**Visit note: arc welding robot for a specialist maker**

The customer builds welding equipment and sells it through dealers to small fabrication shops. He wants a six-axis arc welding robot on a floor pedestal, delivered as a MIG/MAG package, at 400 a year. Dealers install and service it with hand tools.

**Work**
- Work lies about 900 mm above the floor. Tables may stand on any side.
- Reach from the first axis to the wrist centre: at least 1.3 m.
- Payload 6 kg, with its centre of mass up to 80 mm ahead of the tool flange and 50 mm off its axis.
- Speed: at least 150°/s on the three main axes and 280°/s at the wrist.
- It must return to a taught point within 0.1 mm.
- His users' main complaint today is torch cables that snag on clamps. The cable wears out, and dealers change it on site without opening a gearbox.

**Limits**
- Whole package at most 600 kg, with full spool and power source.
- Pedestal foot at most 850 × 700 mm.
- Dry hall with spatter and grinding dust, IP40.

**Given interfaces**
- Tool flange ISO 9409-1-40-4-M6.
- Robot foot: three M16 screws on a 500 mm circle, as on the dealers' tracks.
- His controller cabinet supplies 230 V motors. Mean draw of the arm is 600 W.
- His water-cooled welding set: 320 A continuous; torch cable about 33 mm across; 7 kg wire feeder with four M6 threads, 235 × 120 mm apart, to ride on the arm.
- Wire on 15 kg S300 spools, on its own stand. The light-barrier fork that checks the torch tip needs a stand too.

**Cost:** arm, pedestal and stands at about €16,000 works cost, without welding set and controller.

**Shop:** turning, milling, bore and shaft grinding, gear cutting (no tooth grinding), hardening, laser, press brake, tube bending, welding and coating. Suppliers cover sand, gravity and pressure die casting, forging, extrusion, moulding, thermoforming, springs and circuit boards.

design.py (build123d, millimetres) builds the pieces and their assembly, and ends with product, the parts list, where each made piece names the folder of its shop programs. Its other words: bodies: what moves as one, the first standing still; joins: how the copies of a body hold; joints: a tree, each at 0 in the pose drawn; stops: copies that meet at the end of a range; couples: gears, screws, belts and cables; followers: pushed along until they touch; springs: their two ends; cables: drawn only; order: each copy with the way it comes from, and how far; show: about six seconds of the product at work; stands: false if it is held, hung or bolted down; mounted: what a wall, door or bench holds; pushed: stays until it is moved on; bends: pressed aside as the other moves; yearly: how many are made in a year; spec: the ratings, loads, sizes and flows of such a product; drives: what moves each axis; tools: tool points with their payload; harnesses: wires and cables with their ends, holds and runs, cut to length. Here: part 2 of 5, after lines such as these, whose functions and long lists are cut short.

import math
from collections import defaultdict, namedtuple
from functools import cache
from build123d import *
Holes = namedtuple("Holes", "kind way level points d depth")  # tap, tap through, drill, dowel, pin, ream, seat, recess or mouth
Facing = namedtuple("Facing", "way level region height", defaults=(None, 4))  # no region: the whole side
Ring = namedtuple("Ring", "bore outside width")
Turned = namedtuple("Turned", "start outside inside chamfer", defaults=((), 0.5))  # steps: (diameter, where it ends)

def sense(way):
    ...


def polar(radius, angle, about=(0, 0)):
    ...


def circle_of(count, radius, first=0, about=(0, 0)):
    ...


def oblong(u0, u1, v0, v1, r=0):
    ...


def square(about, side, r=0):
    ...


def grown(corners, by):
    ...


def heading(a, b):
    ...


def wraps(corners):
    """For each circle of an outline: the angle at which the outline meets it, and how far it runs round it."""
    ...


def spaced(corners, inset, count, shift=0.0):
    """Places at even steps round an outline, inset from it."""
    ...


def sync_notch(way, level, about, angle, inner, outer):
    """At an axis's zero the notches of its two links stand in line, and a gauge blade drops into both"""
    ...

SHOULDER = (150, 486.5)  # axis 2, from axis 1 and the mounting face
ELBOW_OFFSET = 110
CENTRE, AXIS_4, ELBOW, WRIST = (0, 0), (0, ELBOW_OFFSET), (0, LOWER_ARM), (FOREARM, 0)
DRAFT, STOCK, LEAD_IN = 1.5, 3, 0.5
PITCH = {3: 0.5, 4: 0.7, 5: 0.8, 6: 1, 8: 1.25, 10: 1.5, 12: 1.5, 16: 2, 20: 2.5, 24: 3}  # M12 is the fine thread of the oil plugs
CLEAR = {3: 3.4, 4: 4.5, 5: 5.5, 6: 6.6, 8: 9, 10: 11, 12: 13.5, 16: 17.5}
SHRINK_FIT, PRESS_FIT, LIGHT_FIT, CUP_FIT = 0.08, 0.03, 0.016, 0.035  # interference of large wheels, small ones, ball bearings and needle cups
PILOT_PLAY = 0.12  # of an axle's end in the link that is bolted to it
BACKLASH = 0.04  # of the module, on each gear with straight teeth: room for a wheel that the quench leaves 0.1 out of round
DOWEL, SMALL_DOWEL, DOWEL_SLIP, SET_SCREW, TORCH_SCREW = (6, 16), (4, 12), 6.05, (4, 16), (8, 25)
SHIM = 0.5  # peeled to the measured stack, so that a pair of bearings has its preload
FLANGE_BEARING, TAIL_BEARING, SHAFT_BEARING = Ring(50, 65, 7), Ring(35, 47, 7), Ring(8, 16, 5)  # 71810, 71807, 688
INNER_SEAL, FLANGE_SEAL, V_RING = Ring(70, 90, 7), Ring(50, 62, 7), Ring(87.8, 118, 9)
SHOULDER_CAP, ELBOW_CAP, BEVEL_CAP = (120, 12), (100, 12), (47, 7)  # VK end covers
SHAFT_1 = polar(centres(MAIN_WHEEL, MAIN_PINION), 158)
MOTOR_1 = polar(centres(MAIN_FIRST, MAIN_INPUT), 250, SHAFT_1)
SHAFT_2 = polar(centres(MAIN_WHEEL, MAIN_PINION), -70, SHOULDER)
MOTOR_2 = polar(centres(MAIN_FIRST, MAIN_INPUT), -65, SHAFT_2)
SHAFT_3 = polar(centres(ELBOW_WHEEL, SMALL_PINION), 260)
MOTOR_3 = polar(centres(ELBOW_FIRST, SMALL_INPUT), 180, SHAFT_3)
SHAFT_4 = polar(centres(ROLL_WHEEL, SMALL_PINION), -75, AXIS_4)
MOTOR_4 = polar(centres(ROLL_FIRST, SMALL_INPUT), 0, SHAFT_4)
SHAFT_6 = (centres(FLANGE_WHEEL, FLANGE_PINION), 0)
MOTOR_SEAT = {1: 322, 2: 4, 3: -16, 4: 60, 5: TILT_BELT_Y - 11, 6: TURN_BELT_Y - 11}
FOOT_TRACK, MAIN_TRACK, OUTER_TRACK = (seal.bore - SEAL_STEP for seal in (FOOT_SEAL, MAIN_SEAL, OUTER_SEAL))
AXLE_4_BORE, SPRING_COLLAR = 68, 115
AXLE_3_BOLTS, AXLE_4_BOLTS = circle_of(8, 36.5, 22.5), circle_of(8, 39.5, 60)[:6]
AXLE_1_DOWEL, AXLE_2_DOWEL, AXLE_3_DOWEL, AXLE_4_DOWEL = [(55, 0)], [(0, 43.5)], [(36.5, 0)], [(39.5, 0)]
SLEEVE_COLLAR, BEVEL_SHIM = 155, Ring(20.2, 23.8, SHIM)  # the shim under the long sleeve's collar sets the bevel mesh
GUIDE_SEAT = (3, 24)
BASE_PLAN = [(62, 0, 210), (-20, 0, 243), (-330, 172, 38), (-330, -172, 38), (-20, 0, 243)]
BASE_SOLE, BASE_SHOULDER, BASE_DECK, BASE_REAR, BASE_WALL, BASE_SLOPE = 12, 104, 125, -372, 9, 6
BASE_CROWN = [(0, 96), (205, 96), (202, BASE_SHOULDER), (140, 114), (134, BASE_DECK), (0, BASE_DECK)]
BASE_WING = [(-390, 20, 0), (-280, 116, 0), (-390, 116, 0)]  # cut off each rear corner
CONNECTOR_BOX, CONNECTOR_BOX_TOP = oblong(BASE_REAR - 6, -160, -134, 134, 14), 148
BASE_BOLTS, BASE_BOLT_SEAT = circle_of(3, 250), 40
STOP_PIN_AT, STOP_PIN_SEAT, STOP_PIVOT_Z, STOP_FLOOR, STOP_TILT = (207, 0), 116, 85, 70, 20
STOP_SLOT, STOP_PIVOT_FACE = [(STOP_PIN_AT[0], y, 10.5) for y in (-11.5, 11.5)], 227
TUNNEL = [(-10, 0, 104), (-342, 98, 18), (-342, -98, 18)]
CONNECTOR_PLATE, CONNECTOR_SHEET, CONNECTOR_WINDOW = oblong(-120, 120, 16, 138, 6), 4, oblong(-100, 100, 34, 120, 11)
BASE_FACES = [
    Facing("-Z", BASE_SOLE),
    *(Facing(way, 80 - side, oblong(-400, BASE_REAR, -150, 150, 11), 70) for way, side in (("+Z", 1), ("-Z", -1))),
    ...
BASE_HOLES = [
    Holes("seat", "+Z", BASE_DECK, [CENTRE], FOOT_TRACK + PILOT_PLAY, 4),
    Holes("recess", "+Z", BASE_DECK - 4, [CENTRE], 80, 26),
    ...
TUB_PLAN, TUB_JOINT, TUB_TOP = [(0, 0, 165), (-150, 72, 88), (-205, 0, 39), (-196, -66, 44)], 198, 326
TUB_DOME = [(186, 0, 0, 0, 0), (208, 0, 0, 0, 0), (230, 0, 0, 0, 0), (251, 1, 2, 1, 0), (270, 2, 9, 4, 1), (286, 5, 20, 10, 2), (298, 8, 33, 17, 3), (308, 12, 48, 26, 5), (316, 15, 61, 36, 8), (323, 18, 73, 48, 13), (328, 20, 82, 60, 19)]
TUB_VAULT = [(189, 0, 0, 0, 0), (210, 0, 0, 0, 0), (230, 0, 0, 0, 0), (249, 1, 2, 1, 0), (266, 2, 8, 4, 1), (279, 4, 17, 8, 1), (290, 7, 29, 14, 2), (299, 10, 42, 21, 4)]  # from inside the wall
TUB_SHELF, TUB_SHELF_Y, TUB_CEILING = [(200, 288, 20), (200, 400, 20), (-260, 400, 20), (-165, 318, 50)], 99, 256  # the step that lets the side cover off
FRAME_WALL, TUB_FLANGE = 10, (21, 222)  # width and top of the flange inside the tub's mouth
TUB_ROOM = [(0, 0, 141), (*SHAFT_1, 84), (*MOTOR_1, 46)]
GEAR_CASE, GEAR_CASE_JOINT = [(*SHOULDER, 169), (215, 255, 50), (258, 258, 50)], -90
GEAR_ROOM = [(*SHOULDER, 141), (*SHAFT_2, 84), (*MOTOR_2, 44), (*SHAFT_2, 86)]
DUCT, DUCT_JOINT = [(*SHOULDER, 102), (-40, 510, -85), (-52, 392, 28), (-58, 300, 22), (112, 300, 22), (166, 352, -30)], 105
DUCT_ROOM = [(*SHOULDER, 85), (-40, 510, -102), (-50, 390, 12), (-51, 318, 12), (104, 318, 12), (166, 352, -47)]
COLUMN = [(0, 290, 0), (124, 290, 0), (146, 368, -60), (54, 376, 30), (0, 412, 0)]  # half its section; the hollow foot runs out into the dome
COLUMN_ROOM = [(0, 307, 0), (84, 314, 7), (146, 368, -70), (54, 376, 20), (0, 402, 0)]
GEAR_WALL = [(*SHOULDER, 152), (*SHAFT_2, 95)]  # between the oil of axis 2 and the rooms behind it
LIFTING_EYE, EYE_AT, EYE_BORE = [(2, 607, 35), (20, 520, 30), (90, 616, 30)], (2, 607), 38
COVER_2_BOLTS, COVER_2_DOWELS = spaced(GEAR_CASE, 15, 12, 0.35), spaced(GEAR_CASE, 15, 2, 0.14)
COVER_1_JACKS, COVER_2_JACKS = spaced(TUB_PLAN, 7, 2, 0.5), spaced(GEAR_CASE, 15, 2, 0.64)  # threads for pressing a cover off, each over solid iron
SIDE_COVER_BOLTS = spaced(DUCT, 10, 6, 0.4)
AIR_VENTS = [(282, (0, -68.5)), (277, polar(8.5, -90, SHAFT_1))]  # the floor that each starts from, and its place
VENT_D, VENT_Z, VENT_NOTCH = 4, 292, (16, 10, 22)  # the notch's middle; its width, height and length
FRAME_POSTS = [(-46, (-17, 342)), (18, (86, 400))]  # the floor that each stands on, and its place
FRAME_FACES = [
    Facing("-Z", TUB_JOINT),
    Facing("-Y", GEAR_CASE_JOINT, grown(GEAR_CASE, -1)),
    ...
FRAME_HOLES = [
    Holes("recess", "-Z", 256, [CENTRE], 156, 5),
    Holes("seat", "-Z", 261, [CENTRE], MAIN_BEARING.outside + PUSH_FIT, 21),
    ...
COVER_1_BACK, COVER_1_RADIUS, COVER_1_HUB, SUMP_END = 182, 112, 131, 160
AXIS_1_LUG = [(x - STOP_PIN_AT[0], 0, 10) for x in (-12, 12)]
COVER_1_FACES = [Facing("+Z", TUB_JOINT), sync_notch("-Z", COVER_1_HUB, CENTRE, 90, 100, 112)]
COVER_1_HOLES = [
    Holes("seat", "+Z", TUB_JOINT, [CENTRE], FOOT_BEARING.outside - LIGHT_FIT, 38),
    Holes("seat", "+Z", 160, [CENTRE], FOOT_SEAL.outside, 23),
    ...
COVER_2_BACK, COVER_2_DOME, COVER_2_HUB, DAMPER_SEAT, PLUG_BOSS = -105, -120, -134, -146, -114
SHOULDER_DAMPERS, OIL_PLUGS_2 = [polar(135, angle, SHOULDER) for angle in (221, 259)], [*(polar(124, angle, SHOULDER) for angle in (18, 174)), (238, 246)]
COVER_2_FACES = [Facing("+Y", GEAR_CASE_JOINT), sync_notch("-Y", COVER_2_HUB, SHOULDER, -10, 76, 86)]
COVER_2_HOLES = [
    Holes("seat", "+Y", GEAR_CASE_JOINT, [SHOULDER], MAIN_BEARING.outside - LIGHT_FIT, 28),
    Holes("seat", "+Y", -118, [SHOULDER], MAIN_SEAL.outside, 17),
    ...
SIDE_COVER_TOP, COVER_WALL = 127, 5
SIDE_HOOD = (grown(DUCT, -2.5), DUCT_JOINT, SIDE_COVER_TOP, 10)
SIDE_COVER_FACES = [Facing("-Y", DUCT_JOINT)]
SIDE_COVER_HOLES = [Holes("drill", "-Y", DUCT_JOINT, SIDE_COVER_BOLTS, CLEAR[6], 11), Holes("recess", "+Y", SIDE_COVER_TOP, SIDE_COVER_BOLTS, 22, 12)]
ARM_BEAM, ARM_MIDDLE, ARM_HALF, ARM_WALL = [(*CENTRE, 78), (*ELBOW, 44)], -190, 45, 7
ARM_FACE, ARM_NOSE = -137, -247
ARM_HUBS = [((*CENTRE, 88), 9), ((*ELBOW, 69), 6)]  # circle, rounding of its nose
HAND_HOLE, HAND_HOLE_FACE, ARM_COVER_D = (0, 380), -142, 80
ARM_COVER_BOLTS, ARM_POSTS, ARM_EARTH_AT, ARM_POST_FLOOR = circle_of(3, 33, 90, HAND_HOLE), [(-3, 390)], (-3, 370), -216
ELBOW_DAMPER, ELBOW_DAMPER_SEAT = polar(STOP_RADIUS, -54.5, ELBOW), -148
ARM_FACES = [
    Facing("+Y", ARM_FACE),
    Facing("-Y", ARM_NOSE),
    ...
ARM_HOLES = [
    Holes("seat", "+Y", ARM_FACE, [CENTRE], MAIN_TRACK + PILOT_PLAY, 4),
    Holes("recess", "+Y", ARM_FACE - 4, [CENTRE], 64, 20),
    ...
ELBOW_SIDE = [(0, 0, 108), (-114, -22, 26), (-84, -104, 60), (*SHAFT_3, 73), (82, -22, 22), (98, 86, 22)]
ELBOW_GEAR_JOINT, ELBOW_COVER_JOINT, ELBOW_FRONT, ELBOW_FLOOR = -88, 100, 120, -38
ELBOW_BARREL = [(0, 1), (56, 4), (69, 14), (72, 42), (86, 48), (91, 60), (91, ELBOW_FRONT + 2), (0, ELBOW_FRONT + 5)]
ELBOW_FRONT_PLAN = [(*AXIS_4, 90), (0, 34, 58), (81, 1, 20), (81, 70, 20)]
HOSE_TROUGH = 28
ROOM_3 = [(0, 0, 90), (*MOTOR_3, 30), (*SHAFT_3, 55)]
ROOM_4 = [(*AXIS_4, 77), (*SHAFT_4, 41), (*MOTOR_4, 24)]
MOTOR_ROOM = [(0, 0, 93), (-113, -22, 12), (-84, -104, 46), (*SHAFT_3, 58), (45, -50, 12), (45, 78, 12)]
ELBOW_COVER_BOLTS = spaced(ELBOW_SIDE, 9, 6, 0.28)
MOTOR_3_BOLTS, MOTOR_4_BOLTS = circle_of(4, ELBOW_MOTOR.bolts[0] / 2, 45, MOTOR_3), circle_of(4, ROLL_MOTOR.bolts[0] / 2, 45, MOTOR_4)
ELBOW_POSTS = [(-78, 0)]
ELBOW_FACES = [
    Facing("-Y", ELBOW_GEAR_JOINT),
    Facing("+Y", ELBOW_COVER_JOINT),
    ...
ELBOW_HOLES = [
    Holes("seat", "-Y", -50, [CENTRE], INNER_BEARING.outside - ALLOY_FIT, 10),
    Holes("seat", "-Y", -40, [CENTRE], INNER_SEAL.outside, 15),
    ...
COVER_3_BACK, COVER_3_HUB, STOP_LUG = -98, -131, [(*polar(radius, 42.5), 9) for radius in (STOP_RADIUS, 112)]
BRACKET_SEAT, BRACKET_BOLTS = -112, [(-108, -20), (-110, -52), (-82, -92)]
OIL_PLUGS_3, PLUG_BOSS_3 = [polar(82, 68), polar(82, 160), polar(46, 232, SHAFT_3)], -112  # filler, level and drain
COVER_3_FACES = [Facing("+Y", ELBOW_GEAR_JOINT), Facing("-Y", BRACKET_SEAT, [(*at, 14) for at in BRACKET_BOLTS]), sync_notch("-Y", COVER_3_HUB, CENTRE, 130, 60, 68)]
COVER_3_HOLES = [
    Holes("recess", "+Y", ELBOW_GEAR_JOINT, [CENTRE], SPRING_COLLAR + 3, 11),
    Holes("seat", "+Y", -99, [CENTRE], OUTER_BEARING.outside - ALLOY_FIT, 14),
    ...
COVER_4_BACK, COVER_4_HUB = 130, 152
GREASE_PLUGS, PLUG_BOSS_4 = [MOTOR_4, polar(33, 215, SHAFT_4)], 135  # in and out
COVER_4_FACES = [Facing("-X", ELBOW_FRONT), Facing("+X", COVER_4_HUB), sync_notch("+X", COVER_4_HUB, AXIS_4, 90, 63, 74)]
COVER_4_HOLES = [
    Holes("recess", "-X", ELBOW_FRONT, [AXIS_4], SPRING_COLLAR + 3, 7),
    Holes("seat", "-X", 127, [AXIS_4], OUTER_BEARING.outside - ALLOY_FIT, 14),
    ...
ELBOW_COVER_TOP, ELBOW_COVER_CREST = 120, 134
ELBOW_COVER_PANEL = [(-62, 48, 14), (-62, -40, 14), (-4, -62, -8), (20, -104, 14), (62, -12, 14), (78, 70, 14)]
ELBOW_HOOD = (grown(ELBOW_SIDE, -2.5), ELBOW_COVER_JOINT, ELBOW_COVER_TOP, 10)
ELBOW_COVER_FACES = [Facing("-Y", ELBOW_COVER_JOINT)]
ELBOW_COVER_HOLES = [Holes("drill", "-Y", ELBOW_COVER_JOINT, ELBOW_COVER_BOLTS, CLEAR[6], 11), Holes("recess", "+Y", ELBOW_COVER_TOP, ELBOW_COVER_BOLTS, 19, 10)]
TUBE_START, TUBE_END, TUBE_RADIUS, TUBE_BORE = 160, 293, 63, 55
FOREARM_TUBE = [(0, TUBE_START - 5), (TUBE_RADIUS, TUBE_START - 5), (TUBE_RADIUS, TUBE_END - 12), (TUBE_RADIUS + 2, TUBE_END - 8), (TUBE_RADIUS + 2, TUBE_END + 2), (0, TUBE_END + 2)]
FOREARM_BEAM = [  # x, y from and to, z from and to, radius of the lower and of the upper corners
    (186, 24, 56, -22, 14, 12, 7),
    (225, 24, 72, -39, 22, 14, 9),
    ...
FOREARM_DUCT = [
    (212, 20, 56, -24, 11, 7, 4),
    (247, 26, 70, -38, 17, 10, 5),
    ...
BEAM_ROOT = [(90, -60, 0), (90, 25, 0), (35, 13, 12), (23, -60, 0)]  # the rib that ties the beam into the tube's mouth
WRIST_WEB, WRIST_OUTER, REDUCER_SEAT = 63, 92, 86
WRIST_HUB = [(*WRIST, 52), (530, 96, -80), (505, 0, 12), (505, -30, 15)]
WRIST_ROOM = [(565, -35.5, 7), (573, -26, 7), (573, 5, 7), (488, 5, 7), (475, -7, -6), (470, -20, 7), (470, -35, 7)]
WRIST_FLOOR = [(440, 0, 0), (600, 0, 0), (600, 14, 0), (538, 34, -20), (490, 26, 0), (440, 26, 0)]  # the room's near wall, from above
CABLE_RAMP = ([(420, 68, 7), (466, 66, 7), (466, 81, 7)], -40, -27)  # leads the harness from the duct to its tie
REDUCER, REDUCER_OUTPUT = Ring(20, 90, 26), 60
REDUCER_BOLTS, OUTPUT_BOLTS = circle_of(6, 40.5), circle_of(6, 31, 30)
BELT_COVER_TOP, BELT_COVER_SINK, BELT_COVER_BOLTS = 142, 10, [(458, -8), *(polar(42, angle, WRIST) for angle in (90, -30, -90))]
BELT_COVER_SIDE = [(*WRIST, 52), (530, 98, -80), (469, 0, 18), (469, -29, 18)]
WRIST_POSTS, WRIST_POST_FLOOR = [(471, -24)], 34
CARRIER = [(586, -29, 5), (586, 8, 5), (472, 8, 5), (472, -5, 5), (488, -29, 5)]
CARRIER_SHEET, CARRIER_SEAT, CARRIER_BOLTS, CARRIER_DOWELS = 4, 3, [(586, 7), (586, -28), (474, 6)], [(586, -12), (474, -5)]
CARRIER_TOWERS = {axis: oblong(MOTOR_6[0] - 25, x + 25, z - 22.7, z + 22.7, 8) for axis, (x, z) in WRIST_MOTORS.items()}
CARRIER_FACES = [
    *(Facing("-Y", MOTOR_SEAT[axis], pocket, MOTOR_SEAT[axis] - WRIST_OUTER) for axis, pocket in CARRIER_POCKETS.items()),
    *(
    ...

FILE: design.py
CARRIER_HOLES = [Holes("drill", "-Y", WRIST_OUTER, CARRIER_BOLTS, CLEAR[4], CARRIER_SHEET), Holes("ream", "-Y", WRIST_OUTER, CARRIER_DOWELS, SMALL_DOWEL[0] + 0.05, CARRIER_SHEET)]
FOREARM_FACES = [
    Facing("-X", TUBE_START),
    Facing("+Y", WRIST_OUTER),
    Facing("-Y", WRIST_WEB, oblong(592, 705, -65, 65, 11)),
    sync_notch("-X", TUBE_START, CENTRE, 90, 61.5, 66),
    sync_notch("-Y", WRIST_WEB, WRIST, 75, 49.5, 54),
]
FOREARM_HOLES = [
    Holes("seat", "-X", TUBE_START, [CENTRE], OUTER_TRACK + PILOT_PLAY, 3),
    Holes("recess", "-X", TUBE_START + 3, [CENTRE], AXLE_4_BORE, 11),
    Holes("ream", "-X", TUBE_START + 3, AXLE_4_DOWEL, DOWEL_SLIP, 10),
    Holes("drill", "-X", TUBE_START + 3, AXLE_4_BOLTS, CLEAR[6], 10),
    Holes("recess", "+Y", WRIST_OUTER, [WRIST], 46, 9),
    Holes("recess", "+Y", WRIST_POST_FLOOR + 2, WRIST_POSTS, 11.8, 2),
    Holes("drill", "+Y", WRIST_OUTER, circle_of(6, 40.5, 0, WRIST), CLEAR[4], 6),
    Holes("tap", "+Y", WRIST_OUTER, [*CARRIER_BOLTS, BELT_COVER_BOLTS[0]], 4, 9),
    Holes("tap through", "+Y", WRIST_OUTER, BELT_COVER_BOLTS[1:], 4, 6),
    Holes("tap", "+Y", WRIST_POST_FLOOR, WRIST_POSTS, 6, 9),
    Holes("dowel", "+Y", WRIST_OUTER, CARRIER_DOWELS, SMALL_DOWEL[0], SMALL_DOWEL[1] / 2),
    Holes("seat", "-Y", WRIST_WEB, [WRIST], REDUCER.outside + 0.04, REDUCER_SEAT - WRIST_WEB),
]
BELT_HOOD = (BELT_COVER_SIDE, WRIST_OUTER, BELT_COVER_TOP, 10)
BELT_COVER_FACES = [Facing("-Y", WRIST_OUTER)]
BELT_COVER_HOLES = [Holes("drill", "-Y", WRIST_OUTER, BELT_COVER_BOLTS, CLEAR[4], 41), Holes("recess", "+Y", BELT_COVER_TOP, BELT_COVER_BOLTS, 8, BELT_COVER_SINK)]

# ---------------------------------------------------------------- tilt housing and torch (origin: wrist centre, x along axis 6)
HUB_INNER, HEAD_START, HEAD_JOINT, HEAD_RADIUS = 17, 140, 174, 43
TILT_HUB = 78
TILT_ARM = [(47, -9, 7), (54.6, 0, 0), (47, 9, 7), (30, 9, 7), (22.4, 0, 0), (30, -9, 7)]
TILT_HEAD = [(0, HEAD_START - 2), (34, HEAD_START - 2), (HEAD_RADIUS, HEAD_START + 6), (HEAD_RADIUS, HEAD_JOINT + 4), (0, HEAD_JOINT + 4)]
HEAD_BOLTS = circle_of(6, 38.8, 30)
TILT_FACES = [Facing("+Y", REDUCER_OUTPUT), Facing("-Y", HUB_INNER, [(*CENTRE, 41)]), Facing("+X", HEAD_JOINT), sync_notch("+Y", REDUCER_OUTPUT, CENTRE, 75, 37.5, 42)]
TILT_HOLES = [
    Holes("recess", "+Y", REDUCER_OUTPUT, [CENTRE], 33, 3),
    Holes("seat", "+Y", 57, [CENTRE], 20, 4),
    Holes("drill", "+Y", REDUCER_OUTPUT, OUTPUT_BOLTS, CLEAR[4], 43),
    Holes("seat", "-Y", HUB_INNER, [CENTRE], *BEVEL_CAP),
    Holes("recess", "-Y", 24, [CENTRE], 42, 30),
    Holes("recess", "-Y", HUB_INNER, OUTPUT_BOLTS, 8, 5),
    Holes("seat", "+X", HEAD_JOINT, [CENTRE], 69, 17),
    Holes("recess", "+X", HEAD_JOINT, [SHAFT_6], 24, HEAD_JOINT - SLEEVE_COLLAR + SHIM),
    Holes("seat", "+X", 157, [CENTRE], TAIL_BEARING.outside - PRESS_FIT, 11),
    Holes("recess", "+X", 146, [CENTRE], 41, 8),
    Holes("ream", "+X", SLEEVE_COLLAR - SHIM, [SHAFT_6], 20, 137 - SHIM),
    Holes("tap", "+X", HEAD_JOINT, HEAD_BOLTS, 3, 8),
]
HEAD_COVER = [(0, 0, HEAD_RADIUS), (46, -9, 8), (46, 9, 8)]
HEAD_COVER_BACK, HEAD_SPIGOT, HEAD_NOSE = 184, 68.96, (70, 194)
HEAD_COVER_FACES = [sync_notch("+X", HEAD_NOSE[1], CENTRE, 180, 35, 38)]
HEAD_COVER_HOLES = [
    Holes("seat", "-X", HEAD_JOINT - 2, [CENTRE], FLANGE_BEARING.outside - PRESS_FIT, 10 + SHIM),
    Holes("seat", "-X", 182 + SHIM, [CENTRE], FLANGE_SEAL.outside, 13 - SHIM),
    Holes("drill", "-X", HEAD_JOINT, HEAD_BOLTS, CLEAR[3], 10),
]
TORCH_BODY = [(4, 122), (10, 122), (10, 208), (12, 208), (12, 232), (26, 232), (26, 246), (21, 247), (21, 250), (4, 250)]
TORCH_GRIP = [(4, 250), (27, 250), (28, 254), (28, 284), (22, 296), (4, 296)]
CENTRAL_THREAD = (33, 2, 12)  # diameter, pitch and length on a Euro central connector
SWIVEL_FACE, SWIVEL_FLAT = 106, 20.4
SWIVEL_CASE = [(4, SWIVEL_FACE), (19, SWIVEL_FACE), (19, 112), (27, 112), (33, 117), (33, 127), (14.05, 127), (14.05, 120.05), (17.05, 120.05), (17.05, 107.95), (4, 107.95)]
# The torch cable's thick ends: a shell with a bell mouth on the swivel, and a central connector with its union nut on the feeder
WRIST_CONNECTOR = [(0, 68), (24.5, 68), (26, 70), (26, 92), (24.5, 93), (24.5, 95), (27, 96), (27, 112), (19, 112), (19, SWIVEL_FACE), (0, SWIVEL_FACE)]
CONNECTOR_FACET = (-50, 20, 94)  # angle, distance and end of the facet that clears the beam with the wrist fully down
BELL_MOUTH = [(0, 68), (24, 68), (22.5, 73), (19.5, 84), (18, 96), (18, SWIVEL_FACE), (0, SWIVEL_FACE)]
FEEDER_CONNECTOR = [(0, 0), (24, 0), (25, 1), (25, 24), (21, 26), (22.5, 28), (22.5, 86), (20.5, 98), (18.5, 98), (18, 96), (18, 36), (0, 36)]
WATER_TAIL, WATER_TAIL_ROOT, WATER_TAIL_LEAN = (11, 37), 78, 55  # diameter and length of a crimped hose tail; its place and its angle to the cable
SWIVEL_NUT, SWIVEL_HEXAGON = [(4, 108), (17, 108), (17, 120), (14, 120), (14, 137), (10, 137), (10, 122), (4, 122)], (30, 128, 137)
NECK_START, NECK_BEND, NECK_ANGLE, NECK_BEND_RADIUS, NECK_END, NECK_D = 296, 375, 31, 90, 28, 14
CONTACT_TIP = [(0.6, 14), (6, 14), (6, 44), (4, 44), (4, 66), (2.5, 73), (0.6, 73)]
NOZZLE = [(7, 0), (11, 2), (11, 60), (8.5, 74), (7, 74), (9, 60), (9, 16), (7, 14)]

# ---------------------------------------------------------------- feeder and its bracket (origin: axis 3)
BRACKET_SHEET, SHELF_Z = 6, -2
BRACKET_WEB = [(-470, -8, 0), (-466, -28, 4), (-152, -128, 6), (-76, -110, 8), (-72, -78, 8), (-100, -14, 6)]
BRACKET_WINDOWS = [[(-408, -24, 3), (-318, -54, 4), (-318, -24, 4)], [(-285, -24, 4), (-285, -64, 4), (-188, -95, 4), (-207, -24, 4)]]
SHELF = [(-173, -118, 8), (-173, 62, 8), (-474, 62, 8), (-522, -32, -40), (-604, -80, 8), (-604, -118, 8)]
FEEDER_BOLTS = [(x, y) for x in (-440, -205) for y in (-70, 50)]
SHELF_WINDOWS = [oblong(-410, -235, -85, 35, 12)]
HOSE_STAY, HOSE_STAY_Y = [(-608, SHELF_Z, 0), (-482, SHELF_Z, 0), (-490, 44, 8), (-556, 70, 8), (-600, 62, 8)], -104
CUFF_X, CUFF_D, CUFF_Z, CUFF_SPIGOTS = (-622, -542), 56, 48, (-612, -572)  # both coolant hoses leave the hose package through its cuff
CUFF_AT, CUFF_TOP = (HOSE_STAY_Y + CUFF_D / 2, CUFF_Z), CUFF_Z + CUFF_D / 2 + 8
STRAPS, STRAP_SLOT = [(-590, 72), (-555, 78)], (24, 46)  # x, and the stay's top there
HOSE_STAY_SLOTS = [oblong(x - 3, x + 3, *STRAP_SLOT, 2.5) for x, _ in STRAPS]
GLAND = [(20, 0), (27, 0), (27, 6), (25.5, 6), (25.5, 9), (28, 9), (28, 24), (26, 32), (24, 32), (24, 12), (20, 12)]
FEEDER_GLAND_AT, SOURCE_GLAND_AT = (-72, CUFF_Z), (80, 340)
HOSE_POST, HOSE_POST_RISE, HOSE_POST_BEND, HOSE_POST_REACH = (33.7, 2.6), 140, 60, 10
BUNDLE, CONDUIT, TORCH_HOSE = 48, 12, 9
INSULATOR = Turned(0, [(24, 22)], [(6.6, 22)])
SCREW_INSULATOR = Turned(-5.5, [(10.5, 0), (20, 3)], [(6.6, 3)], 0.3)  # keeps a feeder screw off the shelf
FEEDER_X, FEEDER_Z, FEEDER_WALL = (-472, -173), 20, 3
FEEDER_END = [(92, 28, 8), (92, 172, 8), (58, 212, 8), (-58, 212, 8), (-92, 172, 8), (-92, 28, 8)]
FEEDER_WINDOW, FEEDER_DOOR, FEEDER_CATCHES = oblong(-432, -206, 60, 150, 4), oblong(-460, -185, 32, 168, 4), [(-330, 46), (-300, 46)]
FEEDER_OUTLETS, FEEDER_SHOULDER = [(-44, 84), (44, 84)], -160  # coolant back from the torch and to it; the face of the central socket
FEED_ROLL = [(0, 0), (18.5, 0), (18.5, 7), (17.5, 8), (18.5, 9), (18.5, 14), (8, 14), (8, 22), (0, 22)]
FEEDER_INLET = [(2, 0), (11, 0), (11, 14), (17, 16), (17, 58), (12, 66), (2, 66)]
FEEDER_NIPPLE, FEEDER_NIPPLES = [(2, 0), (8, 0), (8, 14), (5, 14), (5, 44), (2, 44)], [(-40, 145), (30, 155)]
FEEDER_COUPLING, FEEDER_KNOB = [(2, 0), (6, 0), (6, 6), (8, 7), (8, 22), (5, 24), (2, 24)], [(0, 0), (5, 0), (5, 2), (4, 3), (0, 3)]
FEED_ROLLS = [(x, ELBOW_OFFSET + z) for x in (-355, -285) for z in (-19, 19)]

# ---------------------------------------------------------------- pedestal, stands and power source
PEDESTAL_TOP, PEDESTAL_TOP_SHEET = oblong(-380, 288, -270, 270, 6), 20
PEDESTAL_FOOT, PEDESTAL_FOOT_SHEET = oblong(-430, 330, -310, 310, 6), 20
PEDESTAL_X, PEDESTAL_HALF, PEDESTAL_SHEET = (-300, 212), 180, 8
PEDESTAL_WINDOW = oblong(PEDESTAL_X[0] + 40, PEDESTAL_X[1] - 40, 40 - PEDESTAL_HALF, PEDESTAL_HALF - 40, 30)
HOOK_HOLE, SIDE_HOOKS, SPOOL_HOOK = 9, [(-200, 584), (112, 584)], (20, 820)  # hold a plate while its edges are broken, and its weldment in the coating line
PEDESTAL_ANCHORS = [(x, y) for x in (-385, 285) for y in (-265, 265)]
SPOOL_STAND_AT, FORK_STAND_AT, POWER_SOURCE_AT = (-1130, -920, -6), (122, -1100, -4), (-663, -735, -38.5)  # x, y, turn
STAND_SHEET, SPOOL_FOOT, FORK_FOOT = 8, 225, 190
SPOOL_POST, SPOOL_POST_TOP, TUBE_CORNER, SPOOL_RIM, OUTLET_Z = (50, 3), 498, 6, 176, 890
GUSSET = [(25, 8, 0), (92, 8, 0), (92, 18, 0), (33, 140, 0), (25, 140, 0)]
SPOOL_CAP, SPOOL_AXIS, SPOOL_BACK_Y, SPOOL_BACK_SHEET = oblong(-32, 56, -36, 76, 5), (20, 700), 62, 8
SPOOL_BACK = [(*SPOOL_AXIS, SPOOL_RIM), (-30, 517, -10), (-20, 506, 0), (50, 506, 0), (60, 516, -10), (*SPOOL_AXIS, SPOOL_RIM), (64, 884, -10), (50, 896, 4), (-10, 896, 4), (-24, 884, -10)]
SPOOL_DOME, SPOOL_COVER_WALL = [(159, -10, 5), (118, 100, 40), (0, -398, 550), (-118, 100, 40), (-159, -10, 5)], 2.2
SPOOL_COVER_BOLTS, WIRE_EXIT = circle_of(3, 169.5, 30), (22, SPOOL_BACK_Y)
SPOOL_COVER_HOLES = [Holes("drill", "+Z", SPOOL_COVER_WALL, SPOOL_COVER_BOLTS, CLEAR[5], SPOOL_COVER_WALL), Holes("drill", "+Y", 162, [WIRE_EXIT], 25, 16)]
SPINDLE_END, RETAINER_SHEET, DRAG_WASHER = 108.2, 4, Ring(51, 72, 3)  # the felt is squeezed to 2.2 and stops the spool running on
SPINDLE = Turned(0, [(64, 3), (50.3, SPINDLE_END)], (), 1)
SPINDLE_HOLES = [Holes("tap", way, level, [CENTRE], 8, 19) for way, level in (("-Z", 0), ("+Z", SPINDLE_END))]
WIRE_SPOOL = [(25.25, 0), (150, 0), (150, 3), (138, 3), (138, 100), (150, 100), (150, 103), (25.25, 103)]  # ISO 544 S300
CONDUIT_COUPLING = [(2, -8), (8, -8), (8, 0), (13, 0), (13, 14), (17, 16), (17, 58), (12, 66), (2, 66)]
FORK_COLUMN, FORK_COLUMN_TOP, FORK_SLIDE, FORK_SLIDE_Z = (70, 4), 552, (60, 4), (330, 632)
FORK_CLAMPS, FORK_SHELF = [(0, 460), (0, 532)], oblong(-38, 116, -38, 38, 4)
FORK_COLUMN_HOLES = [Holes("drill", "+X", FORK_COLUMN[0] / 2, FORK_CLAMPS, CLEAR[8], FORK_COLUMN[1])]
FORK_GAP, FORK_ARM, FORK_HEIGHT, FORK_DEPTH, FORK_BOLTS = 126, 60, 168, 44, [(50, 0), (90, 0)]
SOURCE_SIDE = [(-268, 27, 12), (268, 27, 12), (268, 520, 12), (226, 680, 22), (-226, 680, 22), (-268, 520, 12)]
SOURCE_PANEL = [(-268, 25, 4), (252, 25, 4), (252, 518, 4), (214, 660, 10), (-230, 660, 10), (-268, 518, 4)]
SOURCE_HALF, SOURCE_FRONT, SOURCE_TOP, SOURCE_DESK = 180, 280, 702, oblong(-156, 160, -74, 74, 8)
SOURCE_SOCKET, SOURCE_SOCKETS = Ring(14, 34, 14), (92, 138, 328, 372, 418)
SOURCE_KNOB, SOURCE_LAMP = [(0, 0), (16, 0), (13, 18), (0, 18)], [(0, 0), (7, 0), (7, 2), (4, 5), (0, 5)]
SOURCE_CONTROLS, SOURCE_LAMPS, SOURCE_SEAM = -128, (-56, 14, 36, 58), -96  # across the desk, and up it
SOURCE_SCREWS, SOURCE_MAT_RIBS = [(-215, 40), (0, 36), (225, 40), (225, 290), (0, 585), (-215, 290)], range(-132, 133, 24)
FILLER_Z, FILLER_CAP = 212, [(0, 0), (30, 0), (30, 16), (27, 19), (0, 19)]
GRILLE, GRILLE_AT, STRIP, STRIP_Y = (250, 212), [(42, 143), (42, 402)], (62, 218), -126

# ================================================================ features
WAYS = {sign + axis: Vector(*(int(axis == a) for a in "XYZ")) * (1 if sign == "+" else -1) for sign in "+-" for axis in "XYZ"}
UP = (Align.CENTER, Align.CENTER, Align.MIN)
CUT = Mode.SUBTRACT


def against(way):
    return "+-"[way[0] == "+"] + way[1]


def spot(axis, level, at=CENTRE):
    u, v = at[:2]
    return Vector({"X": (level, u, v), "Y": (u, level, v), "Z": (u, v, level)}[axis[-1]])


def on(way, level, at=CENTRE, turn=0):
    """A place whose z points the given way."""
    return Plane(spot(way, level, at), x_dir=spot(way, 0, polar(1, turn)), z_dir=WAYS[way]).location


def across(axis, level):
    return {"X": Plane.YZ.offset(level), "Y": Plane.XZ.offset(-level), "Z": Plane.XY.offset(level)}[axis[-1]]


def outline(corners):
    with BuildSketch(mode=Mode.PRIVATE) as sketch:
        if len(corners) == 1:
            with Locations(corners[0][:2]):
                Circle(corners[0][2])
        else:
            arcs = [[polar(c[2], start + sweep * f, c) for f in (0, 0.5, 1)] for c, (start, sweep) in zip(corners, wraps(corners))]
            with BuildLine():
                for before, arc, corner in zip(arcs[-1:] + arcs, arcs, corners):
                    Line(before[2], arc[0])
                    if corner[2]:
                        ThreePointArc(*arc)
            make_face()
    return sketch.face()


def prism(axis, corners, start, end, draft=0, edge=0, mode=Mode.ADD):
    """An outline extruded along an axis, with draft, and with its far edge rounded."""
    way = "+-"[end < start] + axis
    floor = on(way, start)
    mirrored = way in ("-X", "+Y", "-Z")
    with BuildPart(mode=Mode.PRIVATE) as part:
        extrude(outline([(u, -v, r) for u, v, r in corners[::-1]] if mirrored else corners), abs(end - start), dir=(0, 0, 1), taper=draft)
        if edge:
            fillet(part.faces().sort_by(Axis.Z)[-1].edges(), edge)
    add(floor * part.part, mode=mode)


def round_body(axis, profile, at=CENTRE, mode=Mode.ADD):
    """A closed profile of (radius, level) revolved about an axis."""
    with BuildPart(mode=Mode.PRIVATE) as part:
        with BuildSketch(Plane.XZ):
            with BuildLine():
                Polyline(*profile, close=True)
            make_face()
        revolve(axis=Axis.Z)
    add(on("+" + axis, 0, at) * part.part, mode=mode)


def disc(axis, at, d, start, end, mode=Mode.ADD):
    with Locations(on("+" + axis, min(start, end), at)):
        Cylinder(d / 2, abs(end - start), align=UP, mode=mode)


def hexagon(across_flats, start, end, mode=Mode.ADD):
    prism("Z", [(*p, 0) for p in circle_of(6, across_flats / math.sqrt(3))], start, end, mode=mode)


def hole_profile(holes):
    """Half a hole's section, as (radius, depth), down to its drill point."""
    r, depth, point = holes.d / 2, holes.depth, math.tan(math.radians(20))
    if holes.kind == "tap":
        core, floor = r - PITCH[holes.d] / 2, depth + 2 * PITCH[holes.d]
        return [(0, 0), (r, 0), (r, depth), (core, depth), (core, floor), (0, floor + core * point)]
    if holes.kind == "dowel":
        return [(0, 0), (r, 0), (r, depth - 0.2), (r - 0.1, depth), (r - 0.1, depth + 1), (0, depth + 1 + (r - 0.1) * point)]
    if holes.kind == "pin":
        return [(0, 0), (r, 0), (r, depth), (0, depth + r * point)]
    if holes.kind == "mouth":
        return [(0, 0), (r + depth, 0), (r - 1, depth + 1), (0, depth + 1)]
    if holes.kind == "seat":
        return [(0, 0), (r + LEAD_IN, 0), (r, LEAD_IN), (r, depth), (0, depth)]
    return [(0, 0), (r, 0), (r, depth), (0, depth)]


def machine(faces=(), holes=()):
    """Faces, bores and holes of the piece that is being built."""
    for face in faces:
        if face.region:
            prism(face.way[1], face.region, face.level, face.level + sense(face.way) * face.height, mode=CUT)
        else:
            split(bisect_by=Plane(on(face.way, face.level)), keep=Keep.BOTTOM)
    for row in holes:
        with BuildPart(mode=Mode.PRIVATE) as tool:
            round_body("Z", [(r, -depth) for r, depth in hole_profile(row)])
        add([on(row.way, row.level, at, 17) * tool.part for at in row.points], mode=CUT)


def turned_profile(shape):
    """The outer and the inner line of a turned piece, as (radius, z), with its outside corners broken."""
    lines = []
    for steps, out in ((shape.outside, 1), (shape.inside, -1)):
        line, z = [], shape.start
        for k, (d, end) in enumerate(steps):
            drops = [out * (d - steps[j][0]) / 2 if 0 <= j < len(steps) else shape.chamfer for j in (k - 1, k + 1)]
            a, b = (max(0, min(shape.chamfer, drop)) for drop in drops)
            line += [(d / 2 - out * a, z), (d / 2, z + a), (d / 2, end - b), (d / 2 - out * b, end)]
            z = end
        lines.append([p for p, q in zip(line, [(-1, 0)] + line) if math.dist(p, q) > 1e-6])
    return lines[0], lines[1] or [(0, shape.start), (0, shape.outside[-1][1])]


def turn(shape):
    outer, inner = turned_profile(shape)
    round_body("Z", outer + inner[::-1])


def thinning(gear, level):
    """How much thinner than nominal a tooth is on the pitch circle, at that place along the gear."""
    return (gear.start + gear.end - 2 * level) * math.tan(math.radians(gear.taper)) if gear.taper else BACKLASH * gear.module


def flank(gear, count, level=0):
    """(radius, half angle of the tooth) along a 20 degree involute, up to just past the tip."""
    m, z, pressure = gear.module, gear.teeth, math.radians(20)
    base, root, tip = m * z / 2 * math.cos(pressure), m * (z / 2 + gear.shift - 1.25), m * (z / 2 + gear.shift + 1.05)
    half = (math.pi / 2 + 2 * gear.shift * math.tan(pressure) - thinning(gear, level) / m) / z + math.tan(pressure) - pressure
    low = max(base, root)
    radii = [low + (tip - low) * k / (count - 1) for k in range(count)]
    return root, [(r, math.degrees(half - math.tan(math.acos(base / r)) + math.acos(base / r))) for r in radii]


def tooth_gap(gear, level):
    root, side = flank(gear, 5 if gear.teeth < 30 else 3, level)
    step = 360 / gear.teeth
    left, right = [polar(r, a) for r, a in side], [polar(r, step - a) for r, a in side]
    feet = [polar(root, side[0][1]), polar(root, step - side[0][1])] if side[0][0] > root else []
    with BuildSketch(mode=Mode.PRIVATE) as gap:
        with BuildLine():
            for line in (left, right):
                for k in range(0, len(line) - 1, 2):
                    ThreePointArc(*line[k : k + 3])
            Polyline(left[0], *feet, right[0])
            Polyline(left[-1], polar(side[-1][0] + gear.module / 2, step / 2), right[-1])
        make_face()
    return Pos(0, 0, level) * gap.face()


def teeth(gear):
    """Cuts the gaps of a spur gear; a tooth stands on +X."""
    with BuildPart(mode=Mode.PRIVATE) as gap:
        if gear.taper:
            loft([tooth_gap(gear, gear.start), tooth_gap(gear, gear.end)], ruled=True)
        else:
            extrude(tooth_gap(gear, gear.start), gear.end - gear.start, dir=(0, 0, 1))
    add([Rot(0, 0, 360 * k / gear.teeth) * gap.part for k in range(gear.teeth)], mode=CUT)


def key_outline(key):
    width, _, length, _, middle, _ = key
    return [(0, middle + side * (length - width) / 2, width / 2) for side in (-1, 1)]


def key_seat(key):
    return Facing("+X", key[5] / 2 - key[3], key_outline(key), key[3] + 1)


def keyway_top(key):
    return key[5] / 2 - key[3] + key[1] + 0.3


def roof(pull, axis, start, end, reach):
    """Trims the piece to lie between two levels along an axis, with draft to both sides of the parting."""
    fall, third = reach * math.tan(math.radians(DRAFT)), next(a for a in "XYZ" if a not in pull + axis)
    corners = [(0, start), (reach, start + fall), (reach, end - fall), (0, end), (-reach, end - fall), (-reach, start + fall)]
    prism(third, [(u, v, 0) for u, v in corners] if pull < axis else [(v, u, 0) for u, v in corners[::-1]], -800, 800, mode=Mode.INTERSECT)


def blend(body, way, level, radius):
    """Fillets round all that stands on the flat face at that level."""
    face = body.faces().filter_by(Plane(on(way, 0))).filter_by(lambda f: abs(f.center().dot(WAYS["+" + way[1]]) - level) < 0.01).sort_by(SortBy.AREA)[-1]
    fillet([edge for wire in face.inner_wires() for edge in wire.edges()], radius)


# ================================================================ castings
@cache
def base_body():
    with BuildPart() as body:
        prism("Z", BASE_PLAN, BASE_SOLE - STOCK, BASE_SHOULDER, BASE_SLOPE, 18)
        prism("Y", BASE_WING, -250, 250, mode=CUT)
        round_body("Z", BASE_CROWN)
        prism("Z", CONNECTOR_BOX, BASE_SOLE - STOCK, CONNECTOR_BOX_TOP, DRAFT, 8)
        fillet(body.edges(Select.NEW), 6)
        for at in BASE_BOLTS:
            prism("Z", [(*at, 28)], BASE_SOLE - STOCK, BASE_BOLT_SEAT + STOCK, DRAFT, 3)
            prism("Z", [(*at, 25)], BASE_DECK, BASE_BOLT_SEAT + STOCK, DRAFT, mode=CUT)
        prism("Z", grown(STOP_SLOT, 7.5), 90, STOP_PIN_SEAT + STOCK, DRAFT)
    return body.part


@cache
def base_rooms():
    """The cable tunnel, and the pockets on each side of it"""
    sole = BASE_SOLE - STOCK
    with BuildPart() as rooms:
        prism("Z", grown(BASE_PLAN, -BASE_WALL), sole, BASE_SHOULDER - BASE_WALL, BASE_SLOPE, 10)
        prism("Y", [(x + 1.6 * BASE_WALL, z, r) for x, z, r in BASE_WING], -250, 250, mode=CUT)
        prism("Z", grown(TUNNEL, 17), BASE_SHOULDER, sole, DRAFT, mode=CUT)
        for at in BASE_BOLTS:
            prism("Z", [(*at, 36)], BASE_SHOULDER, sole, DRAFT, mode=CUT)
            prism("Z", [(*CENTRE, 8), (*at, 8)], BASE_SHOULDER, sole, DRAFT, mode=CUT)
        prism("Z", grown(STOP_SLOT, 10), BASE_SHOULDER, STOP_FLOOR - 7, DRAFT, mode=CUT)
        prism("Z", TUNNEL, sole, 98, DRAFT, 6)
        round_body("Z", [(0, 97), (44.5, 97), (35.5, 106), (0, 106)])  # a bell mouth for the harness
        prism("Z", oblong(-357, -176, -104, 104, 20), sole, CONNECTOR_BOX_TOP - BASE_WALL, DRAFT, 6)
        prism("X", CONNECTOR_WINDOW, BASE_REAR - 2 * STOCK - 1, BASE_REAR + 40)
    return rooms.part


def make_base():
    with BuildPart() as base:
        add(base_body())
        add(base_rooms(), mode=CUT)
        machine(BASE_FACES, BASE_HOLES)
    return base.part


def dome(plan, rows):
    """Lofted upward from a plan of the tub."""
    (x, y, r), (far_x, far_y, far_r), *rear = plan
    loft([across("Z", z) * outline([(x - back, y, r - front), (far_x - far / 4, far_y - far / 2, far_r - far / 2), *grown(rear, -end)]) for z, back, front, far, end in rows])


def tower(corners):
    """Half a section, revolved about axis 1."""
    revolve(Rot(0, 0, 90) * (Plane.XZ * outline(corners)), Axis.Z)


@cache
def frame_body():
    """Parted on y = 0."""
    with BuildPart(mode=Mode.PRIVATE) as tub:
        dome(TUB_PLAN, TUB_DOME)
        roof("Y", "Z", TUB_JOINT - 2 * STOCK, TUB_TOP, 260)
        tower(COLUMN)
        prism("Y", TUB_SHELF, 175, TUB_SHELF_Y, DRAFT, 8, CUT)
    with BuildPart() as body:
        prism("Y", GEAR_CASE, 0, GEAR_CASE_JOINT - STOCK, DRAFT)
        prism("Y", LIFTING_EYE, 0, -24, DRAFT, 6)
        fillet(body.edges(Select.NEW), 4)
        prism("Y", [(*EYE_AT, EYE_BORE / 2)], -24, 0, DRAFT, mode=CUT)
        prism("Y", DUCT, 0, DUCT_JOINT + STOCK, DRAFT)
        prism("Y", square(MOTOR_2, 116, 16), -8, MOTOR_SEAT[2] + STOCK)
        add(tub.part)
    return body.part

@cache
def frame_rooms():
    """Two oil rooms and the dry cable duct"""
    mouth, sole = GEAR_CASE_JOINT - STOCK - 1, TUB_VAULT[0][0]
    with BuildPart(mode=Mode.PRIVATE) as tub:
        dome(grown(TUB_PLAN, -FRAME_WALL), TUB_VAULT)
        prism("Z", oblong(90, 170, -170, 170), sole, TUB_CEILING, mode=CUT)
        prism("Y", grown(TUB_SHELF, 12), 175, TUB_SHELF_Y - 13, mode=CUT)
        prism("Z", oblong(-75, 170, 0, 100), 295, TUB_TOP, mode=CUT)
        prism("Y", [(124, TUB_CEILING, 0), (170, TUB_CEILING, 0), (170, TUB_TOP, 0), (76, TUB_TOP, 0)], -170, 170, mode=CUT)
        prism("Y", grown(GEAR_CASE, 8), -170, GEAR_CASE_JOINT + 24, mode=CUT)
        disc("Z", CENTRE, 176, TUB_CEILING, TUB_TOP, CUT)
        prism("Z", [(*SHAFT_1, 21), (SHAFT_1[0], 90, 21)], TUB_CEILING, TUB_TOP, mode=CUT)
        prism("Z", TUB_PLAN, sole, TUB_FLANGE[1], mode=CUT)
        prism("Z", grown(TUB_PLAN, -TUB_FLANGE[0]), sole, TUB_FLANGE[1])
        prism("Z", TUB_ROOM, sole, TUB_CEILING)
        width, height, length = VENT_NOTCH
        for _, (x, y) in AIR_VENTS:
            prism("Y", oblong(x - width / 2, x + width / 2, VENT_Z - height / 2, VENT_Z + height / 2, 3), y, y - length)
    with BuildPart(mode=Mode.PRIVATE) as column:
        tower(COLUMN_ROOM)
        prism("Y", GEAR_WALL, -100, -21, mode=CUT)
        disc("Y", SHOULDER, 2 * GEAR_CASE[0][2] - 4, -100, 100, CUT)
        disc("Y", FRAME_POSTS[0][1], 20, -100, FRAME_POSTS[0][0], CUT)
        prism("Z", oblong(-100, 100, 24, 100), 300, 420, mode=CUT)
    with BuildPart() as rooms:
        prism("Y", grown(GEAR_CASE, -FRAME_WALL - 2), mouth, -10, edge=5)
        prism("Y", [(180, 200, 0), (180, 388, 0), (60, 390, -1), (20, 412, 0), (-30, 412, 0), (-30, 200, 0)], mouth, -9, mode=CUT)
        for at in COVER_2_BOLTS + COVER_2_DOWELS + COVER_2_JACKS:
            disc("Y", at, 23, mouth, -9, CUT)
        disc("Y", SHOULDER, 176, -31, -9, CUT)
        prism("Y", square(MOTOR_2, 150), -18, -9, mode=CUT)
        prism("Y", GEAR_ROOM, mouth, -31)
        disc("Y", SHAFT_2, 42, -32, -9, CUT)
        prism("Y", DUCT_ROOM, DUCT_JOINT + STOCK + 1, 18, edge=5)
        prism("Y", oblong(-20, 114, 308, 378, 12), 30, -21, edge=6)
        add([tub.part, column.part])
    return rooms.part


def make_frame():
    with BuildPart() as frame:
        add(frame_body())
        add(frame_rooms(), mode=CUT)
        machine(FRAME_FACES, FRAME_HOLES)
    return frame.part


@cache
def cover_1_body():
    with BuildPart() as body:
        prism("Z", TUB_PLAN, TUB_JOINT + STOCK, COVER_1_BACK, DRAFT, 3)
        prism("Z", [(*CENTRE, COVER_1_RADIUS + 1)], TUB_JOINT, COVER_1_HUB, DRAFT, 6)
        prism("Z", [(*SHAFT_1, 24), (*polar(90, heading(CENTRE, SHAFT_1)), 24)], TUB_JOINT, SUMP_END + 2, DRAFT, 6)
        prism("Z", [(*MOTOR_1, 25)], TUB_JOINT, SUMP_END, DRAFT, 6)
        blend(body, "-Z", COVER_1_BACK, 3)
        prism("Z", AXIS_1_LUG, TUB_JOINT, SUMP_END, DRAFT, 2)
    return body.part


@cache
def cover_1_rooms():
    """The sump under the motor's pinion"""
    with BuildPart() as rooms:
        prism("Z", [(*MOTOR_1, 17)], TUB_JOINT + STOCK, SUMP_END + 12, 3, 5)
    return rooms.part


def make_gear_cover_1():
    with BuildPart() as cover:
        add(cover_1_body())
        add(cover_1_rooms(), mode=CUT)
        machine(COVER_1_FACES, COVER_1_HOLES)
    return cover.part


@cache
def cover_2_body():
    joint = GEAR_CASE_JOINT
    with BuildPart() as body:
        prism("Y", grown(GEAR_CASE, -2.5), joint + STOCK, COVER_2_BACK, DRAFT, 4)
        prism("Y", [(*SHOULDER, 108), (*SHAFT_2, 40)], joint, COVER_2_DOME, 12, 10)
        blend(body, "-Y", COVER_2_BACK, 6)
        prism("Y", [(*SHOULDER, 86)], joint, COVER_2_HUB, DRAFT, 4)
        prism("Y", [(*SHAFT_2, 17)], joint, COVER_2_HUB, DRAFT, 4)
        blend(body, "-Y", COVER_2_DOME, 4)
        for at in SHOULDER_DAMPERS:
            prism("Y", [(*at, 16)], joint, DAMPER_SEAT, DRAFT)
            prism("Y", [(*at, 8), (*polar(40, heading(at, SHOULDER), at), 8)], joint, COVER_2_HUB + 4, DRAFT, 3)
        for at in OIL_PLUGS_2:
            prism("Y", [(*at, 15)], joint, PLUG_BOSS, DRAFT, 2)
    return body.part


def make_gear_cover_2():
    with BuildPart() as cover:
        add(cover_2_body())
        machine(COVER_2_FACES, COVER_2_HOLES)
    return cover.part


def hood(corners, joint, top, edge):
    """The outside of a cast cover that is open toward -Y."""
    with BuildPart() as body:
        prism("Y", corners, joint - 2, top, DRAFT, edge)
    return body.part


def hood_room(corners, joint, top, edge, bolts, boss, wall=COVER_WALL):
    """Its inside, with a boss for each screw that runs into the wall."""
    with BuildPart() as room:
        prism("Y", grown(corners, -wall), joint - 2, top - wall, DRAFT, edge - wall)
        for at in bolts:
            rim = min(spaced(corners, 0, 300), key=lambda p: math.dist(p, at))
            prism("Y", [(*at, boss), (*rim, boss)], top, joint - 2, DRAFT, mode=CUT)
    return room.part


def side_cover_body():
    return hood(*SIDE_HOOD)


def side_cover_room():
    return hood_room(*SIDE_HOOD, SIDE_COVER_BOLTS, 15)


def make_side_cover():
    with BuildPart() as cover:
        add(side_cover_body())
        add(side_cover_room(), mode=CUT)
        machine(SIDE_COVER_FACES, SIDE_COVER_HOLES)
    return cover.part


@cache
def lower_arm_body():
    """Parted on its middle plane."""
    with BuildPart() as body:
        for side, hub_end in ((-1, ARM_NOSE - STOCK), (1, ARM_FACE + STOCK)):
            with BuildPart() as half:
                prism("Y", ARM_BEAM, ARM_MIDDLE, ARM_MIDDLE + side * ARM_HALF, 3, 16)
                for hub, nose in ARM_HUBS:
                    prism("Y", [hub], ARM_MIDDLE, hub_end, 3, nose if side < 0 else 0)
                    fillet(half.edges(Select.NEW), 5)
        prism("Y", [(*HAND_HOLE, ARM_COVER_D / 2 + 2)], ARM_MIDDLE, HAND_HOLE_FACE + 2, DRAFT)
        fillet(body.edges(Select.NEW), 2)
        prism("Y", [(*ELBOW_DAMPER, 16), (30, ELBOW_DAMPER[1] - 10, 24)], ARM_MIDDLE, ELBOW_DAMPER_SEAT, DRAFT, 2)
    return body.part


@cache
def lower_arm_rooms():
    """The way of the harness"""
    with BuildPart() as rooms:
        for side in (-1, 1):
            prism("Y", grown(ARM_BEAM, -ARM_WALL), ARM_MIDDLE, ARM_MIDDLE + side * (ARM_HALF - ARM_WALL), 3, 10)
        for at, d, floor in ((CENTRE, 150, -160), (ELBOW, 124, -156)):
            disc("Y", at, d, ARM_FACE, floor, CUT)
        disc("Y", CENTRE, SHOULDER_CAP[0] - 2 * STOCK, -160, ARM_NOSE - STOCK - 1)
        disc("Y", ELBOW, ELBOW_CAP[0] - 2 * STOCK, -156, ARM_NOSE - STOCK - 1)
        for at in (*ARM_POSTS, ARM_EARTH_AT):
            prism("Y", [(*at, 9.5)], -230, ARM_POST_FLOOR + 2, 5, mode=CUT)
    return rooms.part


def make_lower_arm():
    with BuildPart() as arm:
        add(lower_arm_body())
        add(lower_arm_rooms(), mode=CUT)
        machine(ARM_FACES, ARM_HOLES)
    return arm.part


@cache
def elbow_body():
    """Parted on y = 0."""
    with BuildPart(mode=Mode.PRIVATE) as front:
        prism("X", ELBOW_FRONT_PLAN, 70, ELBOW_FRONT + 8)
        prism("Z", [(60, -120, 0), (ELBOW_FRONT + 1.5, -120, 0), (ELBOW_FRONT + 5.5, 0, 0), (ELBOW_FRONT + 1.5, 120, 0), (60, 120, 0)], -40, 220, mode=Mode.INTERSECT)
    with BuildPart() as body:
        prism("Y", ELBOW_SIDE, 0, ELBOW_GEAR_JOINT - STOCK, DRAFT)
        prism("Y", ELBOW_SIDE, 0, ELBOW_COVER_JOINT + STOCK, DRAFT)
        round_body("X", ELBOW_BARREL, AXIS_4)
        add(front.part)
    return body.part


@cache
def elbow_rooms():
    """Two gear rooms, the motor room and the trough for the torch hose."""
    with BuildPart() as rooms:
        prism("Y", MOTOR_ROOM, ELBOW_COVER_JOINT + STOCK + 1, ELBOW_FLOOR, edge=4)
        disc("X", AXIS_4, 2 * HOSE_TROUGH + 16, -110, GUIDE_SEAT[1], CUT)
        disc("X", AXIS_4, 84, GUIDE_SEAT[1], 68)
        disc("X", SHAFT_4, 19, 49, MOTOR_SEAT[4], CUT)
        disc("Y", CENTRE, 116, ELBOW_FLOOR - 1, -26, CUT)
        for at in ELBOW_POSTS:
            disc("Y", at, 24, ELBOW_FLOOR - 1, -26, CUT)
        prism("Y", square(MOTOR_3, 82, 10), ELBOW_FLOOR - 1, MOTOR_SEAT[3] + STOCK, mode=CUT)
        disc("Y", SHAFT_3, 34, ELBOW_FLOOR - 1, -17, CUT)
        prism("Y", ROOM_3, ELBOW_GEAR_JOINT - STOCK - 1, -50, edge=3)
        prism("X", ROOM_4, ELBOW_FRONT + 7, 82, edge=3)
        for at in MOTOR_4_BOLTS[::3]:
            prism("X", [(*MOTOR_4, 20), (*at, 7)], ELBOW_FRONT + 7, 82)
        disc("X", AXIS_4, 2 * HOSE_TROUGH, -90, GUIDE_SEAT[0])
    return rooms.part


def make_elbow_housing():
    with BuildPart() as housing:
        add(elbow_body())
        add(elbow_rooms(), mode=CUT)
        machine(ELBOW_FACES, ELBOW_HOLES)
    return housing.part


@cache
def cover_3_body():
    joint = ELBOW_GEAR_JOINT
    with BuildPart() as body:
        prism("Y", grown(ELBOW_SIDE, -2.5), joint + 2, COVER_3_BACK, DRAFT, 2)
        prism("Y", [(*CENTRE, 88)], joint, -108, 15, 8)
        blend(body, "-Y", COVER_3_BACK, 3)
        prism("Y", [(*CENTRE, 68)], joint, COVER_3_HUB, DRAFT, 4)
        blend(body, "-Y", -108, 3)
        prism("Y", [(*SHAFT_3, 18)], joint, -116, DRAFT, 4)
        for at in OIL_PLUGS_3:
            prism("Y", [(*at, 13)], joint, PLUG_BOSS_3, DRAFT, 1)
        prism("Y", [(*at, 11) for at in BRACKET_BOLTS], joint, BRACKET_SEAT - 2, DRAFT)
        prism("Y", STOP_LUG, joint, -142, DRAFT, 2)
    return body.part


def make_gear_cover_3():
    with BuildPart() as cover:
        add(cover_3_body())
        machine(COVER_3_FACES, COVER_3_HOLES)
    return cover.part


@cache
def cover_4_body():
    with BuildPart() as body:
        prism("X", ELBOW_FRONT_PLAN, ELBOW_FRONT - 2, COVER_4_BACK, DRAFT, 2)
        prism("X", [(*AXIS_4, 76)], ELBOW_FRONT, COVER_4_HUB + 2, 4, 8)
        blend(body, "+X", COVER_4_BACK, 2)
        prism("X", [(*SHAFT_4, 16)], ELBOW_FRONT, 148, DRAFT, 4)
        for at in GREASE_PLUGS:
            prism("X", [(*at, 13)], ELBOW_FRONT, PLUG_BOSS_4, DRAFT, 1)
    return body.part


def make_gear_cover_4():
    with BuildPart() as cover:
        add(cover_4_body())
        machine(COVER_4_FACES, COVER_4_HOLES)
    return cover.part


def elbow_cover_body():
    with BuildPart() as body:
        add(hood(*ELBOW_HOOD))
        prism("Y", ELBOW_COVER_PANEL, ELBOW_COVER_TOP - 1, ELBOW_COVER_CREST, 15, 5)
    return body.part


def elbow_cover_room():
    with BuildPart() as room:
        add(hood_room(*ELBOW_HOOD, ELBOW_COVER_BOLTS, 13.5))
        prism("Y", grown(ELBOW_COVER_PANEL, -4), ELBOW_COVER_TOP - COVER_WALL - 1, ELBOW_COVER_CREST - COVER_WALL, 15, 2)
    return room.part


def make_elbow_cover():
    with BuildPart() as cover:
        add(elbow_cover_body())
        add(elbow_cover_room(), mode=CUT)
        machine(ELBOW_COVER_FACES, ELBOW_COVER_HOLES)
    return cover.part


def beam(rows):
    """Lofted along X through rounded sections that are widest on z = 0."""
    lean, sections = math.tan(math.radians(DRAFT)), []
    for x, y0, y1, z0, z1, low, high in rows:
        below, above = low - lean * (z0 + low), high + lean * (z1 - high)
        corners = [(y1 - below, z0 + low, low), (y1, 0, 0), (y1 - above, z1 - high, high), (y0 + above, z1 - high, high), (y0, 0, 0), (y0 + below, z0 + low, low)]
        sections.append(across("X", x) * outline(corners))
    loft(sections)


@cache
def forearm_body():
    """Tube, beam and wrist hub are one casting, parted on z = 0."""
    with BuildPart(mode=Mode.PRIVATE) as hub:
        prism("Y", WRIST_HUB, WRIST_OUTER + 10, WRIST_WEB - 4, edge=6)
        roof("Z", "Y", WRIST_WEB - STOCK, WRIST_OUTER + 8, 70)
    with BuildPart() as body:
        round_body("X", FOREARM_TUBE)
        roof("Z", "X", TUBE_START - 3.5, TUBE_END + 1, 70)
        beam(FOREARM_BEAM)
        add(hub.part)
        roof("Z", "Y", -WRIST_OUTER, WRIST_OUTER + STOCK, 70)
    return body.part


@cache
def forearm_rooms():
    """The bore for the torch hose, the duct for the wrist's cables and the room of its motors"""
    with BuildPart(mode=Mode.PRIVATE) as motors:
        prism("Y", WRIST_ROOM, WRIST_OUTER + STOCK + 1, WRIST_FLOOR[2][1] - 0.5, edge=6.5)
        prism("Z", WRIST_FLOOR, -60, 30, mode=CUT)
    with BuildPart() as rooms:
        disc("X", CENTRE, 2 * TUBE_BORE, TUBE_START + 13, TUBE_END + 3)
        prism("X", BEAM_ROOT, TUBE_END - 18, TUBE_END + 4, mode=CUT)
        beam(FOREARM_DUCT)
        add(motors.part)
        prism("Z", *CABLE_RAMP)
        for at in WRIST_POSTS:
            disc("Y", at, 19, 0, WRIST_POST_FLOOR + 2, CUT)
    return rooms.part


def make_forearm():
    with BuildPart() as forearm:
        add(forearm_body())
        add(forearm_rooms(), mode=CUT)
        machine(FOREARM_FACES, FOREARM_HOLES)
    return forearm.part


def make_motor_carrier():
    with BuildPart() as carrier:
        prism("Y", CARRIER, WRIST_OUTER, WRIST_OUTER + CARRIER_SHEET)
        for axis, plan in CARRIER_TOWERS.items():
            prism("Y", plan, WRIST_OUTER, MOTOR_SEAT[axis] + CARRIER_SEAT)
        machine(CARRIER_FACES, CARRIER_HOLES)
    return carrier.part


def belt_cover_body():
    return hood(*BELT_HOOD)


def belt_cover_room():
    return hood_room(*BELT_HOOD, BELT_COVER_BOLTS, 5.5, 4)


def make_belt_cover():
    with BuildPart() as cover:
        add(belt_cover_body())
        add(belt_cover_room(), mode=CUT)
        machine(BELT_COVER_FACES, BELT_COVER_HOLES)
    return cover.part


@cache
def tilt_body():
    """Parted on z = 0."""
    with BuildPart(mode=Mode.PRIVATE) as hub:
        disc("Y", CENTRE, TILT_HUB, HUB_INNER - 4, REDUCER_OUTPUT + 4)
        roof("Z", "Y", HUB_INNER - STOCK, REDUCER_OUTPUT + STOCK, 50)
    with BuildPart() as body:
        round_body("X", TILT_HEAD)
        roof("Z", "X", HEAD_START - 1, HEAD_JOINT + 2 * STOCK, 50)
        prism("X", TILT_ARM, 0, HEAD_JOINT + 4)
        roof("Z", "X", -STOCK, HEAD_JOINT + STOCK, 50)
        add(hub.part)
    return body.part


def make_tilt_housing():
    with BuildPart() as housing:
        add(tilt_body())
        machine(TILT_FACES, TILT_HOLES)
    return housing.part


def make_head_cover():
    with BuildPart() as cover:
        prism("X", HEAD_COVER, HEAD_JOINT, HEAD_COVER_BACK)
        disc("X", CENTRE, HEAD_SPIGOT, HEAD_JOINT - 2, HEAD_JOINT)
        disc("X", CENTRE, HEAD_NOSE[0], HEAD_COVER_BACK, HEAD_NOSE[1])
        machine(HEAD_COVER_FACES, HEAD_COVER_HOLES)
    return cover.part
